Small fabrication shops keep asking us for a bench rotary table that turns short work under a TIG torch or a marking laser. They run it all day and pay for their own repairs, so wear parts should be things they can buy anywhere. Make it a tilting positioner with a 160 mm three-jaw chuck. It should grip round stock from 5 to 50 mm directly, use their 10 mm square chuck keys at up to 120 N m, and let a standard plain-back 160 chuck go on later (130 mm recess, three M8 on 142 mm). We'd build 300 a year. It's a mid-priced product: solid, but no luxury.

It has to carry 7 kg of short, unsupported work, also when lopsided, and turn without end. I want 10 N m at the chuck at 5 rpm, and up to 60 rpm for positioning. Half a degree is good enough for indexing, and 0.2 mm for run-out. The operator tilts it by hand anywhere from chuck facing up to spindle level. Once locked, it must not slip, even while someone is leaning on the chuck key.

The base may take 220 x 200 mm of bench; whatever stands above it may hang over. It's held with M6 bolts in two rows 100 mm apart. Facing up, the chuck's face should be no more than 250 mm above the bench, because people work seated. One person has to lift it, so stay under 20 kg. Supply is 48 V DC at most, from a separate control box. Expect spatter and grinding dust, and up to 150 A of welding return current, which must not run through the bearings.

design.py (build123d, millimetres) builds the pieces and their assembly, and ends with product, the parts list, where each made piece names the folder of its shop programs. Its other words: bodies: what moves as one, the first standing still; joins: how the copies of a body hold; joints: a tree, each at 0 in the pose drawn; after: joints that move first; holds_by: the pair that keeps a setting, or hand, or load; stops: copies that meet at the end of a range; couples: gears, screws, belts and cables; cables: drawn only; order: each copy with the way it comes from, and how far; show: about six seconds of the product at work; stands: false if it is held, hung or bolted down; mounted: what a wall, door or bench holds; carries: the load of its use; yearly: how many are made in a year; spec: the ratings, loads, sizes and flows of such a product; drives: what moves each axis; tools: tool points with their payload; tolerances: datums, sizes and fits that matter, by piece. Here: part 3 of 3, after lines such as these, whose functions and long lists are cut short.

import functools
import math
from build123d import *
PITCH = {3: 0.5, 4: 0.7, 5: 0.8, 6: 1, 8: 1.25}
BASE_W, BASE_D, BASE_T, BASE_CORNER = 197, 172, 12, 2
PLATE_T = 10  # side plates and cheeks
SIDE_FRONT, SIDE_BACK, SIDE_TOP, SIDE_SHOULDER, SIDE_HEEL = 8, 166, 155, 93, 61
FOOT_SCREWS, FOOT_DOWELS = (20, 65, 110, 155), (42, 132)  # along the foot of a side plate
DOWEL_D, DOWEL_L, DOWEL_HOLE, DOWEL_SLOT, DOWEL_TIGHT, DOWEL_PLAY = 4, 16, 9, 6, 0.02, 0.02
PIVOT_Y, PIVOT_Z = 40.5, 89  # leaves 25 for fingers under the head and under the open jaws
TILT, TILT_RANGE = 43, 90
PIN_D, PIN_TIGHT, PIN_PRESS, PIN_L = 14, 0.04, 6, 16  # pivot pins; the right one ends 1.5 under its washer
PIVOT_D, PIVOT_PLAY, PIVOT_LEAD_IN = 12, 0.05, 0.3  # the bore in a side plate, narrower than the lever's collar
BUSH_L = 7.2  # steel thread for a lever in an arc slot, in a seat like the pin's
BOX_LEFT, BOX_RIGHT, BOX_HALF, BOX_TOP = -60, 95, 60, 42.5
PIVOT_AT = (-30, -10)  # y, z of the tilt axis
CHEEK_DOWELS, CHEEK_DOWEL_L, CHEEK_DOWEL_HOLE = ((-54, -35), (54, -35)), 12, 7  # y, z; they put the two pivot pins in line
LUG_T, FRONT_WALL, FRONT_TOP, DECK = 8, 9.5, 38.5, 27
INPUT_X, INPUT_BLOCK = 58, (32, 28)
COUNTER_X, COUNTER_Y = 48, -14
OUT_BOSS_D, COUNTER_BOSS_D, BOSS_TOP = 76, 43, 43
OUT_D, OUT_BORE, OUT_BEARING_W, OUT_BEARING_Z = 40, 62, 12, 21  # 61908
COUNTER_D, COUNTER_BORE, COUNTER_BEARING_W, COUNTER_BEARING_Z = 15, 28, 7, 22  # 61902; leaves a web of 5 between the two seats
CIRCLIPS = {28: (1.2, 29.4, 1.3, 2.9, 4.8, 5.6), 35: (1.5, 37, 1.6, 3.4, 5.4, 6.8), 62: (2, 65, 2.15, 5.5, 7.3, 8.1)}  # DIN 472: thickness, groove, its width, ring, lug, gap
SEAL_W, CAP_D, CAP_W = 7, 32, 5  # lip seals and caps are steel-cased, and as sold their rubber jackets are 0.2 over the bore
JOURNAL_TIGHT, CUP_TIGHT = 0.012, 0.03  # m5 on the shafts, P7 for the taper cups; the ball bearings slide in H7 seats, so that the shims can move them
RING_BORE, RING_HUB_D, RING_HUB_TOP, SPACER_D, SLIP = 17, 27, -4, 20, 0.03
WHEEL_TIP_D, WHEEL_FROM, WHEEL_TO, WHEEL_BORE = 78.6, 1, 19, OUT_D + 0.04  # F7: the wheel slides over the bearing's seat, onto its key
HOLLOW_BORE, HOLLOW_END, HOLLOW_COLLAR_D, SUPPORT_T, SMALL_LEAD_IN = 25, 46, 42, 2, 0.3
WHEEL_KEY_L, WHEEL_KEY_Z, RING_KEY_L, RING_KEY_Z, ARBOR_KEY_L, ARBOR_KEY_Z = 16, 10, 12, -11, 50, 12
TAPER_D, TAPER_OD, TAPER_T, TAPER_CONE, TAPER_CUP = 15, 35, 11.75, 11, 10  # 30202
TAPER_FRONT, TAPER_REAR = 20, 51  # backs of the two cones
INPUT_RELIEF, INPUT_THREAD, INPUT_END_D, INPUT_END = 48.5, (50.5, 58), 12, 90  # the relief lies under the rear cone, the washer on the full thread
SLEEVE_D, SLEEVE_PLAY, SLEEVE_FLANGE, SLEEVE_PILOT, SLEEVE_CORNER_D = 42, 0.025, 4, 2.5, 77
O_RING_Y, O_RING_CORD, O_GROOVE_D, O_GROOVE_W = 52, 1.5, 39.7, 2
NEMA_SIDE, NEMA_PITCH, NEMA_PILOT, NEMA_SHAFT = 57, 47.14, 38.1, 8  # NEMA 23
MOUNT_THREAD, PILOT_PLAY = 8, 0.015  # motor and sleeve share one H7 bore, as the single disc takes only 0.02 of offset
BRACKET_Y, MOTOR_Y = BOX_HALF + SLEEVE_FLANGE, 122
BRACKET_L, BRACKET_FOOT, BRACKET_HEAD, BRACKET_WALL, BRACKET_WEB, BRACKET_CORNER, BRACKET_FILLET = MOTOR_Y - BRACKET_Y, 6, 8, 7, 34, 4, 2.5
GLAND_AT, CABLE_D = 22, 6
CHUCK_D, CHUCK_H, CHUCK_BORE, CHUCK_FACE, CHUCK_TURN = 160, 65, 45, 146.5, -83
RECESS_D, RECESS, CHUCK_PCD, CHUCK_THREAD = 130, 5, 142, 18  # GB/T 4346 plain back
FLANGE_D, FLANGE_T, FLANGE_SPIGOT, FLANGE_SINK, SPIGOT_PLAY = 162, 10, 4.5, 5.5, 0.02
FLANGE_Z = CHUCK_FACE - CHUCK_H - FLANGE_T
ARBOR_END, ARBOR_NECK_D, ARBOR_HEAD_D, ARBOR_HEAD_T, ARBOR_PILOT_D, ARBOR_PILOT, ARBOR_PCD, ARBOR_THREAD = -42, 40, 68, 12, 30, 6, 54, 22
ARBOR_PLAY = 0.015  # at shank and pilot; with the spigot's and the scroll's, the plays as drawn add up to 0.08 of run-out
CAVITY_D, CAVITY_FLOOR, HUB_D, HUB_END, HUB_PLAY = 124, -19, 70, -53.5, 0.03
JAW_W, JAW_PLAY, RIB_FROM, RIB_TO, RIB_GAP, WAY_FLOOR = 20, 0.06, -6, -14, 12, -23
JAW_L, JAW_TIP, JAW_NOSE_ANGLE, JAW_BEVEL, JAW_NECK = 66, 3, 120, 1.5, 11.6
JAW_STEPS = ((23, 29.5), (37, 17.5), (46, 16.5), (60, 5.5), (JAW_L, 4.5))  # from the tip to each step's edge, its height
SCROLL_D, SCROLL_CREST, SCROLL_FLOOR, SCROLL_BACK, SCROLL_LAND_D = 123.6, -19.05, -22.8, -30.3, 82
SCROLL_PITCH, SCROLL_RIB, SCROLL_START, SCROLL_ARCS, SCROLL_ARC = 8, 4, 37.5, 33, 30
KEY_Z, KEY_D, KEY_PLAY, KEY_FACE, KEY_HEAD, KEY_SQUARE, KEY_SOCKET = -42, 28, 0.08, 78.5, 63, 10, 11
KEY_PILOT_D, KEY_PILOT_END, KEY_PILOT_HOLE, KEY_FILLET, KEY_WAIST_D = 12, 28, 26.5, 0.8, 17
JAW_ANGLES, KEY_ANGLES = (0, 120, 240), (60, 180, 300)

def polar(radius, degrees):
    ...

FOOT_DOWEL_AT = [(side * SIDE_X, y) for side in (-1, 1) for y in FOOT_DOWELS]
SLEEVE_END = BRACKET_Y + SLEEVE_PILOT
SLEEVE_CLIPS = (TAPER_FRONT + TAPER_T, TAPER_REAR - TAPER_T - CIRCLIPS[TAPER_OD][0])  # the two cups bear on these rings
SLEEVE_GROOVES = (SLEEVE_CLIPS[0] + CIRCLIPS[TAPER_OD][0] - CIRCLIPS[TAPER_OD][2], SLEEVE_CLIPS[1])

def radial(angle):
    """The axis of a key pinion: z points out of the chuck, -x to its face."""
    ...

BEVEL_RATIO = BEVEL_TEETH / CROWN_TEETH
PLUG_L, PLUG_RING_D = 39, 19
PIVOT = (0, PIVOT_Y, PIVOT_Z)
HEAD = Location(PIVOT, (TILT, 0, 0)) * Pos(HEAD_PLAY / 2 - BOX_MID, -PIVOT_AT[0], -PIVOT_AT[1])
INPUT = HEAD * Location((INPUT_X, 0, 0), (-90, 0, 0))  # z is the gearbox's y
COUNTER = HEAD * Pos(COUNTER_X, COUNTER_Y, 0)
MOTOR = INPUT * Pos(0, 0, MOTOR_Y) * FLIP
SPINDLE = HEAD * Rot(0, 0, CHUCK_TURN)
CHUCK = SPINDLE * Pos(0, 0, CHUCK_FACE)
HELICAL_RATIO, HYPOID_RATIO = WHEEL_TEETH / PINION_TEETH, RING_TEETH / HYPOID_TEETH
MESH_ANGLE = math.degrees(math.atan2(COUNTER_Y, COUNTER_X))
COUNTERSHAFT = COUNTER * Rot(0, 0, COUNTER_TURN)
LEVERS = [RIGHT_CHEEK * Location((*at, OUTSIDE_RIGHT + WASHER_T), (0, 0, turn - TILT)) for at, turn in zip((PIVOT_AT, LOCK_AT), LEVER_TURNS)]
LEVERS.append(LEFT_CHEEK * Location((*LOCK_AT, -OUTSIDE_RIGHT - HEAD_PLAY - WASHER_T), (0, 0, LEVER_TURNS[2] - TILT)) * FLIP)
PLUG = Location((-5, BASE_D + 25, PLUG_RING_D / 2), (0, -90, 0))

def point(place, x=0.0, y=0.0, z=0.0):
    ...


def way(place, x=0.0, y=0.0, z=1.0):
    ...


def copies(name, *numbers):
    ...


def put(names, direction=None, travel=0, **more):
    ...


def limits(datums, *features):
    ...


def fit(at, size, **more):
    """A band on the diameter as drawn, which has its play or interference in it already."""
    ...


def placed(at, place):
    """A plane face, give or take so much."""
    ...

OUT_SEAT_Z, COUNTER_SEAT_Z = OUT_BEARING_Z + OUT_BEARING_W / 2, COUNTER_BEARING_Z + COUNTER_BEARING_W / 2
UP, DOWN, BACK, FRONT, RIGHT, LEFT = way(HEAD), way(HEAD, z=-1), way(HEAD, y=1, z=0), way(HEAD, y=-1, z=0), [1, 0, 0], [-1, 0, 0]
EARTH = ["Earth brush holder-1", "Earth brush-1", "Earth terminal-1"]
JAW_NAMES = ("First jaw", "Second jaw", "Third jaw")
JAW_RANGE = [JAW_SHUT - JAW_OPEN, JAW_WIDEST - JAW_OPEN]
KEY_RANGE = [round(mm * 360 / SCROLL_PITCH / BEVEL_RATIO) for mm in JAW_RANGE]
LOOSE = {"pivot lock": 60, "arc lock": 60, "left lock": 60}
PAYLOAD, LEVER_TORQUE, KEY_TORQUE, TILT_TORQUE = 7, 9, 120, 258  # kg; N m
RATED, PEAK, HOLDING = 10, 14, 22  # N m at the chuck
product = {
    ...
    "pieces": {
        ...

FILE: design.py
        "Cheek dowel": {"bought": f"ISO2338 {DOWEL_D}x{CHEEK_DOWEL_L}"},
        "Cover screw": {"bought": "ISO7380 M5x12", "finish": "zinc steel"},
        **{name: {"bought": size, "finish": "blackened steel"} for name, size in (
            ("Foot screw", "ISO4762 M5x16"), ("Holder screw", "ISO4762 M5x16"), ("Chuck cover screw", "ISO7380 M5x12"), ("Bracket screw", "ISO4762 M4x16"), ("Motor screw", "ISO4762 M5x12"), ("Flange screw", "ISO4762 M6x16"),
            ("Chuck screw with thread lock", "ISO4762 M8x20"), ("Draw screw with thread lock", "ISO4762 M8x20"), ("Cheek screw", "ISO7380 M8x16"),
            ("Guard screw", "ISO7380 M3x6"), ("Skirt screw", "ISO7380 M3x6"))},
    },
    "bodies": {
        "frame": ["Base-1"],
        "head": ["Gearbox housing-1", "Right cheek-1", "Left cheek-1", *copies("Pivot pin", 2), *copies("Lock bush", 2), *copies("Cheek screw", 8), *copies("Cheek dowel", 4), *copies("Clamp washer", 3), "Slot shim-1",
                 "Cover gasket-1", "End cover-1", *copies("Cover screw", 10), "Plug ring-1", "Filler plug-1", "Input sleeve-1", "Sleeve O-ring-1", "Input seal-1", "Motor bracket-1", "Motor stator-1",
                 *copies("Bracket screw", 4), *copies("Motor screw", 4), *EARTH, *copies("Holder screw", 2),
                 *copies("Coupling guard", 2), *copies("Guard screw", 4), "Slip ring skirt-1", *copies("Skirt screw", 3),
                 *[copy for name in ("Sleeve circlip", "Pinion bearing cup", "Countershaft bearing outer ring", "Countershaft shim", "Countershaft circlip", "Sealing cap", "Output bearing outer ring",
                                     "Output shim", "Output circlip", "Output seal") for copy in copies(name, 2)]],
        "pivot lever": ["Lever stud-1", "Lever handle-1"],  # each handle also lifts off its stud's teeth, to be reset
        "arc lever": ["Lever stud-2", "Lever handle-2"],
        "left lever": ["Lever stud-3", "Lever handle-3"],
        "input shaft": ["Hypoid pinion-1", "Pinion shim-1", "Pinion tab washer-1", "Pinion lock nut-1", *copies("Pinion bearing cone", 2), "Coupling shaft hub-1", "Coupling disc-1", "Coupling motor hub-1", "Motor rotor-1"],
        "countershaft": ["Countershaft-1", "Ring gear-1", "Ring gear key-1", "Ring spacer-1", *copies("Countershaft bearing inner ring", 2)],
        "spindle": ["Hollow shaft-1", "Output gear-1", "Output gear key-1", *copies("Support ring", 2), *copies("Output bearing inner ring", 2), "Arbor-1", "Arbor key-1", "Draw washer-1", "Draw screw with thread lock-1",
                    "Chuck flange-1", *copies("Flange screw", 6), *copies("Chuck screw with thread lock", 3), "Chuck body-1", *copies("Pinion stud", 3), "Chuck cover-1", *copies("Chuck cover screw", 3)],
        "scroll": ["Scroll-1"],
        **{f"pinion {n}": [f"Chuck pinion-{n}"] for n in (1, 2, 3)},
        **{f"jaw {n}": [f"{name}-1"] for n, name in enumerate(JAW_NAMES, 1)},
    },
    # Besides the screws that are named so, the motor, bracket, flange, cheek and holder screws get thread lock; the flange shuts the pinion studs in.
    "joins": [
        ["Pivot pin-1", "Right cheek-1", "press"], ["Lock bush-1", "Right cheek-1", "press"], ["Pivot pin-2", "Left cheek-1", "press"], ["Lock bush-2", "Left cheek-1", "press"], *[[dowel, "Base-1", "press"] for dowel in copies("Foot dowel", 4)],
        *[[dowel, "Gearbox housing-1", "press"] for dowel in copies("Cheek dowel", 4)], ["Input seal-1", "Input sleeve-1", "press"],
        ["Coupling shaft hub-1", "Hypoid pinion-1", "clamp"], ["Coupling motor hub-1", "Motor rotor-1", "clamp"],
        *[[copy, seat, "press"] for name, seat in (
            ("Pinion bearing cup", "Input sleeve-1"), ("Pinion bearing cone", "Hypoid pinion-1"), ("Countershaft bearing inner ring", "Countershaft-1"), ("Output bearing inner ring", "Hollow shaft-1"),
            ("Sealing cap", "Gearbox housing-1"), ("Output seal", "Gearbox housing-1")) for copy in copies(name, 2)],
        # The circlips are closed with pliers and spring into their grooves
        *[[copy, seat, "snap"] for name, seat in (("Sleeve circlip", "Input sleeve-1"), ("Countershaft circlip", "Gearbox housing-1"), ("Output circlip", "Gearbox housing-1")) for copy in copies(name, 2)],
    ],
    "joints": [
        {"name": "tilt", "type": "hinge", "on": "frame", "moves": "head", "at": PIVOT, "axis": RIGHT, "range": [-TILT, TILT_RANGE - TILT], "after": LOOSE, "holds_by": ["Right cheek-1", "Side plate-1"]},
        # The range is a lever's working stroke; reset on its teeth, it screws right out
        *[{"name": f"{name} lock", "type": "screw", "on": "head", "moves": f"{name} lever", "at": point(place), "axis": outward, "pitch": PITCH[8], "range": [0, 90]} for name, place, outward in zip(("pivot", "arc", "left"), LEVERS, (RIGHT, RIGHT, LEFT))],
        {"name": "spindle", "type": "hinge", "on": "head", "moves": "spindle", "at": point(HEAD), "axis": UP},
        {"name": "countershaft", "type": "hinge", "on": "head", "moves": "countershaft", "at": point(COUNTER), "axis": UP},
        {"name": "motor", "type": "hinge", "on": "head", "moves": "input shaft", "at": point(INPUT, z=BOX_HALF), "axis": BACK},
        # The key fits any of the three pinions; the range is what grips, and past it the jaws wind right out
        {"name": "chuck key", "type": "hinge", "on": "spindle", "moves": "pinion 1", "at": point(CHUCK * radial(KEY_ANGLES[0]), z=KEY_HEAD), "axis": way(CHUCK * radial(KEY_ANGLES[0])), "range": KEY_RANGE},
        *[{"name": f"pinion {n}", "type": "hinge", "on": "spindle", "moves": f"pinion {n}", "at": point(CHUCK * radial(KEY_ANGLES[n - 1]), z=KEY_HEAD), "axis": way(CHUCK * radial(KEY_ANGLES[n - 1]))} for n in (2, 3)],
        {"name": "scroll", "type": "hinge", "on": "spindle", "moves": "scroll", "at": point(CHUCK, z=SCROLL_FLOOR), "axis": UP},
        *[{"name": f"jaw {n}", "type": "slide", "on": "spindle", "moves": f"jaw {n}", "at": point(CHUCK, *polar(HUB_D / 2, angle), RIB_TO), "axis": way(CHUCK, *polar(1, angle), 0), "range": JAW_RANGE} for n, angle in enumerate(JAW_ANGLES, 1)],
    ],
    "stops": [{"joint": "tilt", "at": angle, "between": ["Lever stud-2", "Side plate-1"]} for angle in (-TILT, TILT_RANGE - TILT)],  # and the left lever's stud in its slot
    "couples": [
        {"follows": "countershaft", "drive": "spindle", "ratio": -HELICAL_RATIO, "between": ["Countershaft-1", "Output gear-1"]},
        {"follows": "motor", "drive": "countershaft", "ratio": HYPOID_RATIO, "between": ["Hypoid pinion-1", "Ring gear-1"]},
        {"follows": "scroll", "drive": "chuck key", "ratio": -BEVEL_RATIO, "between": ["Scroll-1", "Chuck pinion-1"]},
        *[{"follows": f"pinion {n}", "drive": "scroll", "ratio": -1 / BEVEL_RATIO, "between": [f"Chuck pinion-{n}", "Scroll-1"]} for n in (2, 3)],
        *[{"follows": f"jaw {n}", "drive": "scroll", "ratio": -SCROLL_PITCH / 360, "between": [f"{name}-1", "Scroll-1"]} for n, name in enumerate(JAW_NAMES, 1)],
    ],
    # Rated at 5 rpm; the stepper's torque falls with speed, to two thirds at 60 rpm; without power, the brake holds 20 N m at the chuck
    "drives": [{"joint": "spindle", "by": ["Motor stator-1", "Motor rotor-1"], "rated": RATED, "peak": PEAK, "speed": 360, "brake": True}],
    "tools": [{"on": "Chuck body-1", "at": point(CHUCK, z=JAW_STEPS[0][1]), "payload_kg": PAYLOAD}],
    # One rail: 24 to 48 V DC, 4 A a phase, from the step driver in the control box, which stands apart with its supply, fuse and stop button; the stop button cuts that rail.
    # The stepper's two phases and its brake reach it by one screened cable, 4 x 0.75 and 2 x 0.25 mm2, with a keyed GX16-6 plug (5 A). There is no encoder or sensor.
    # The brake is released by 24 V DC from the same box; the stop button cuts that too, and the brake closes.
    # The welder's return lead is bolted to the earth terminal. Its current, to 150 A, runs from the chuck over the flange's bare seats, the arbor, the hollow shaft and the draw washer to the brush;
    # the holder insulates the brush from the housing, so none passes the bearings
    # The cable is fixed only at the motor; its loop lies loose on the bench and gives slack for the whole tilt
    "cables": [{"d": CABLE_D, "finish": "black rubber", "through": [
        ["head", point(MOTOR, y=-NEMA_SIDE / 2 - 4, z=-GLAND_AT), DOWN],
        ["frame", [60, 263, 58], [0.1, 0.5, -0.85]],
        ["frame", [55, 273, 12], [-0.7, 0.3, -0.7]],
        ["frame", [10, 304, CABLE_D / 2 + 1], [-1, 0.1, 0]],
        ["frame", [-85, 232, CABLE_D], [0, -1, 0.05]],
        ["frame", point(PLUG, z=PLUG_L), way(PLUG, z=-1)]]}],
    "order": [
        put("Gearbox housing-1"),
        {"group": "input cartridge", "steps": [
            put("Input sleeve-1"), put("Sleeve circlip-1", FRONT, 20), put("Sleeve circlip-2", BACK, 35),
            put(["Pinion bearing cup-1", "Pinion bearing cone-1"], FRONT, 20), put(["Pinion bearing cup-2", "Pinion bearing cone-2"], BACK, 35),
            # Both cones are packed with EP grease NLGI 2, as the tilt lifts them out of the bath. The nut sets their preload, and a tab is bent into it.
            put("Pinion shim-1", FRONT, 10), put("Hypoid pinion-1", FRONT, 80), put("Pinion tab washer-1", BACK, 45), put("Pinion lock nut-1", BACK, 45), put("Input seal-1", BACK, 35), put("Sleeve O-ring-1", FRONT, 60)]},
        put("@input cartridge", BACK, 70),
        put("Ring gear-1", path=[way(HEAD, z=-3.1), [-35, 0, 0], way(HEAD, z=14), way(HEAD, y=-90, z=0)]),
        {"group": "countershaft", "steps": [put("Countershaft-1"), put("Ring gear key-1", way(COUNTERSHAFT, -1, 0, 0), 10)]},
        put("@countershaft", UP, 85), put("Ring spacer-1", DOWN, 35),
        put("Output gear-1", path=[way(HEAD, *polar(-5.6, MESH_ANGLE), 0), way(HEAD, z=-7), way(HEAD, y=-110, z=0)]),
        {"group": "output shaft", "steps": [put("Hollow shaft-1"), put("Output gear key-1", way(SPINDLE, -1, 0, 0), 10)]},
        put("@output shaft", DOWN, 100), put("Support ring-1", UP, 35), put("Support ring-2", DOWN, 35),
        # Each bearing is pressed by its inner ring to the shaft's shoulder, with the far end on an anvil, while its outer ring slides in the housing.
        # The upper shims and circlips go in first: they stop the ring gear at its backlash, and the lower ones then take up the end play.
        *[put([f"{name}-{n}" for name in names], direction, 35) for n, direction in ((1, UP), (2, DOWN)) for names in (
            ("Countershaft bearing inner ring", "Countershaft bearing outer ring"), ("Output bearing inner ring", "Output bearing outer ring"), ("Countershaft shim", "Output shim"),
            ("Countershaft circlip", "Output circlip"))],
        put(["Sealing cap-1", "Output seal-1"], UP, 35), put(["Sealing cap-2", "Output seal-2"], DOWN, 35),
        # 300 cm3 of semi-fluid EP grease NLGI 00 go in at the plug: four fifths of the room, so that both meshes dip 10 mm or more at every tilt. The ball bearings are sealed, and greased for life.
        put("Cover gasket-1", FRONT, 15), put("End cover-1", FRONT, 20), put(copies("Cover screw", 10), FRONT, 20), put("Plug ring-1", FRONT, 10), put("Filler plug-1", FRONT, 15),
        put("Motor bracket-1", BACK, 35), put(copies("Bracket screw", 4), BACK, 22),
        # Both hubs are clamped before the motor's screws are drawn up, so that the motor settles in line within its pilot's play.
        put(["Coupling shaft hub-1", "Coupling disc-1", "Coupling motor hub-1"], BACK, 55), put(["Motor stator-1", "Motor rotor-1"], BACK, 30), put(copies("Motor screw", 4), BACK, 127),
        put("Coupling guard-1", UP, 30), put(copies("Guard screw", 2), UP, 15), put("Coupling guard-2", DOWN, 30), put(copies("Guard screw", 3, 4), DOWN, 15),
        put(copies("Cheek dowel", 2), RIGHT, 10), put(copies("Cheek dowel", 3, 4), LEFT, 10),
        {"group": "right cheek", "steps": [put("Right cheek-1"), put(["Pivot pin-1", "Lock bush-1"], LEFT, 25)]}, put("@right cheek", RIGHT, 20),
        *[put(copies("Cheek screw", 4)[k::2], path=[[-17, 0, 0], way(HEAD, z=z)]) for k, z in enumerate((-25, 25))],
        {"group": "left cheek", "steps": [put("Left cheek-1"), put(["Pivot pin-2", "Lock bush-2"], RIGHT, 25)]}, put("@left cheek", LEFT, 20),
        *[put(copies("Cheek screw", 5, 8)[k::2], path=[[17, 0, 0], way(HEAD, z=z)]) for k, z in enumerate((-25, 25))],
        {"group": "chuck", "steps": [
            put("Chuck body-1"), put("Scroll-1", DOWN, 55), *[put(f"Chuck pinion-{n}", way(CHUCK * radial(angle)), 60) for n, angle in enumerate(KEY_ANGLES, 1)],
            put(copies("Pinion stud", 3), DOWN, 40), put("Chuck cover-1", DOWN, 40), put(copies("Chuck cover screw", 3), DOWN, 30),
            # The jaws are ground to suit their guideways, and the scroll winds them in one after the other
            *[put(f"{name}-1", way(CHUCK, *polar(1, angle), 0), 75) for name, angle in zip(JAW_NAMES, JAW_ANGLES)],
            {"group": "flange", "steps": [put("Arbor-1"), put("Arbor key-1", way(SPINDLE, 1, 0, 0), 10), put("Chuck flange-1", UP, 15), put(copies("Flange screw", 6), UP, 25)]},
            # The chuck is clocked true to the arbor, on a bar in its jaws, before its screws are drawn up.
            put("@flange", DOWN, 20), put(copies("Chuck screw with thread lock", 3), DOWN, 30)]},
        put("@chuck", UP, 100), put("Draw washer-1", DOWN, 10), put("Draw screw with thread lock-1", DOWN, 30), put("Slip ring skirt-1", DOWN, 25), put(copies("Skirt screw", 3), DOWN, 15), put(EARTH, BACK, 45), put(copies("Holder screw", 2), DOWN, 25),
        # The shim is picked to fill the play that a trial fit shows; a dab of grease keeps it in place.
        put("Side plate-1", RIGHT, 20), put("Slot shim-1", LEFT, 10), put("Side plate-2", LEFT, 20),
        {"group": "base", "steps": [put("Base-1"), put(copies("Foot dowel", 4), [0, 0, 1], 15)]}, put("@base", [0, 0, -1], 20), put(copies("Foot screw", 8), [0, 0, -1], 25),
        put(copies("Clamp washer", 2), RIGHT, 10), put(["Lever stud-1", "Lever handle-1"], RIGHT, 25), put(["Lever stud-2", "Lever handle-2"], RIGHT, 25),
        put("Clamp washer-3", LEFT, 10), put(["Lever stud-3", "Lever handle-3"], LEFT, 25), put("Motor plug-1", [0, 0, 1], 20),
    ],
    "show": [
        {"move": LOOSE, "seconds": 0.5}, {"move": {"tilt": -TILT}, "seconds": 1}, {"move": {"chuck key": KEY_RANGE[0] / 2}, "seconds": 1},
        {"move": {"tilt": 20}, "seconds": 1.2}, {"move": {"pivot lock": 0, "arc lock": 0, "left lock": 0}, "seconds": 0.5}, {"move": {"spindle": 360}, "seconds": 2.5, "steady": True},
    ],
    "tolerances": {
        # The head's play between the side plates: 1, give or take 0.6 with every size at its limit.
        "Base": limits([[0, BASE_D / 2, BASE_T], [*FOOT_DOWEL_AT[0], BASE_T / 2]], *[fit((x, y, BASE_T / 2), "H7", position=0.05) for x, y in FOOT_DOWEL_AT]),
        "Side plate": limits([[SIDE_SHOULDER, BASE_T, 0], [FOOT_DOWELS[0], BASE_T + DOWEL_HOLE / 2, 0]], fit((PIVOT_Y, PIVOT_Z, 0), "H7", position=0.05), fit((FOOT_DOWELS[0], BASE_T + DOWEL_HOLE / 2, 0), "H7"),
                             *[placed((SIDE_SHOULDER / 2, SIDE_HEEL, side * PLATE_T / 2), 0.05) for side in (-1, 1)]),
        **{name: limits([[0, 0, 0], [*PIVOT_AT, side * PLATE_T / 2]], fit((*PIVOT_AT, side * PLATE_T / 2), "H7"), fit((*CHEEK_DOWELS[0], side * CHEEK_DOWEL_HOLE / 2), "H7", position=0.03), placed((0, 0, side * PLATE_T), 0.1))
           for name, side in (("Right cheek", 1), ("Left cheek", -1))},
        "Pivot pin": limits([], fit(((PIN_D + PIN_TIGHT) / 2, 0, PIN_PRESS / 2), "js7"), fit(((PIVOT_D - PIVOT_PLAY) / 2, 0, (PIN_PRESS + PIN_L) / 2), "h7")),
        "Lock bush": limits([], fit(((PIN_D + PIN_TIGHT) / 2, 0, BUSH_L / 2), "js7")),
        "Gearbox housing": limits(
            [[BOX_RIGHT, BOX_HALF - LUG_T, 0], [0, 0, OUT_SEAT_Z]], placed((BOX_LEFT, BOX_HALF - LUG_T, 0), 0.15),
            *[fit((0, 0, side * OUT_SEAT_Z), "H7", ra=1.6) for side in (1, -1)], *[fit((COUNTER_X, COUNTER_Y, side * COUNTER_SEAT_Z), "H7", position=0.03, ra=1.6) for side in (1, -1)],
            *[fit((COUNTER_X, COUNTER_Y, side * (BOSS_TOP - CAP_W / 2)), "H8") for side in (1, -1)], fit((INPUT_X, O_RING_Y, 0), "H7", position=0.05, ra=1.6),
            *[fit((x + inward * CHEEK_DOWEL_HOLE / 2, y, z), "H7", position=0.05) for x, inward in ((BOX_LEFT, 1), (BOX_RIGHT, -1)) for y, z in CHEEK_DOWELS]),

        "Input sleeve": limits(
            [[(NEMA_SIDE + SLEEVE_D) / 4, 0, BOX_HALF], [(TAPER_OD - CUP_TIGHT) / 2, 0, TAPER_REAR]],
            *[fit(((TAPER_OD - CUP_TIGHT) / 2, 0, z), "JS7", ra=1.6) for z in (TAPER_FRONT + TAPER_T / 2, TAPER_REAR)],  # as drawn, the P7 of 35
            *[fit((CIRCLIPS[TAPER_OD][1] / 2, 0, z + CIRCLIPS[TAPER_OD][2] / 2), "H12") for z in SLEEVE_GROOVES],
            fit(((SLEEVE_D - SLEEVE_PLAY) / 2, 0, SLEEVE_CLIPS[0]), "js7", position=0.03), fit(((NEMA_PILOT - PILOT_PLAY) / 2, 0, BRACKET_Y + SLEEVE_PILOT / 2), "js7", position=0.025),
            fit((O_GROOVE_D / 2, 0, O_RING_Y), "h9"), *[placed((TAPER_OD / 2 + 0.5, 0, z), 0.15) for z in (SLEEVE_CLIPS[0] + CIRCLIPS[TAPER_OD][0], SLEEVE_CLIPS[1])]),  # the lock nut takes up the grooves' scatter
        "Motor bracket": limits([[NEMA_PITCH / 2, 0, 0], [0, 0, BRACKET_FOOT / 2]], fit((0, 0, BRACKET_FOOT / 2), "H7"), fit((0, 0, BRACKET_L - BRACKET_HEAD / 2), "H7", position=0.02)),
        "Hypoid pinion": limits([], fit(((TAPER_D + JOURNAL_TIGHT) / 2, 0, TAPER_FRONT + TAPER_T / 2), "js5", ra=0.4), fit((INPUT_END_D / 2, 0, SLEEVE_END), "h6", ra=0.4)),
        "Countershaft": limits([], *[fit(((COUNTER_D + JOURNAL_TIGHT) / 2, 0, side * COUNTER_SEAT_Z), "js5", ra=0.4) for side in (1, -1)], fit(((RING_BORE - SLIP) / 2, 0, RING_KEY_Z), "js6")),
        "Ring gear": limits([], fit((RING_BORE / 2, 0, RING_KEY_Z), "H6")),
        "Output gear": limits([], fit((WHEEL_BORE / 2, 0, WHEEL_KEY_Z), "JS6")),
        "Hollow shaft": limits([[0, (OUT_D + HOLLOW_BORE) / 4, HOLLOW_END], [(OUT_D + JOURNAL_TIGHT) / 2, 0, OUT_SEAT_Z]],
                               *[fit(((OUT_D + JOURNAL_TIGHT) / 2, 0, side * OUT_SEAT_Z), "js5", ra=0.4) for side in (1, -1)], fit((0, HOLLOW_BORE / 2, 0), "H7")),
        "Arbor": limits([], fit(((HOLLOW_BORE - ARBOR_PLAY) / 2, 0, 0), "js6"), fit(((ARBOR_PILOT_D - ARBOR_PLAY) / 2, 0, FLANGE_Z + ARBOR_PILOT / 2), "js6")),
        "Chuck flange": limits([], fit(((RECESS_D - SPIGOT_PLAY) / 2, 0, FLANGE_T + FLANGE_SPIGOT / 2), "js7"), fit((0, 0, FLANGE_T / 2), "H7")),
        "Chuck body": limits(
            [[0, (RECESS_D + CHUCK_D) / 4, -CHUCK_H], [0, RECESS_D / 2, RECESS / 2 - CHUCK_H]], fit((0, RECESS_D / 2, RECESS / 2 - CHUCK_H), "H7"), fit((0, (HUB_D - HUB_PLAY) / 2, SCROLL_BACK), "js7", position=0.03),
            *[fit((*polar(KEY_FACE - KEY_SOCKET, angle), KEY_Z), "H8") for angle in KEY_ANGLES], *[fit((*polar(KEY_PILOT_END + 3, angle), KEY_Z), "H7") for angle in KEY_ANGLES],
            *[placed(point(Rot(0, 0, angle), CHUCK_PCD / 2, side * JAW_W / 2, RIB_FROM / 2), 0.02) for angle in JAW_ANGLES for side in (-1, 1)]),
        "Scroll": limits([], fit((HUB_D / 2, 0, (SCROLL_BACK + SCROLL_FLOOR) / 2), "H6")),
        "Chuck pinion": limits([], fit(((KEY_D - KEY_PLAY) / 2, 0, KEY_FACE - 3), "js7"), fit(((KEY_PILOT_D - KEY_PLAY) / 2, 0, KEY_PILOT_END + 3), "js7")),
        **{name: limits([], *[placed((JAW_L / 2, side * (JAW_W - JAW_PLAY) / 2, RIB_FROM / 2), 0.01) for side in (-1, 1)]) for name in JAW_NAMES},
    },
    "stands": False,  # four M6 bolts in the T-slots hold it; unbolted, it would tip with the spindle level
    "mounted": ["Base-1"],
    "carries": [{"on": [f"{name}-1" for name in JAW_NAMES], "newtons": round(PAYLOAD * 9.81)}],
    "spec": {"grams": 18800, "volts": 48, "loads": [
        {"joint": joint, "newton_metres": torque} for joint, torque in (("spindle", HOLDING), ("tilt", TILT_TORQUE), ("chuck key", KEY_TORQUE), ("pivot lock", LEVER_TORQUE), ("arc lock", LEVER_TORQUE), ("left lock", LEVER_TORQUE))]},
}
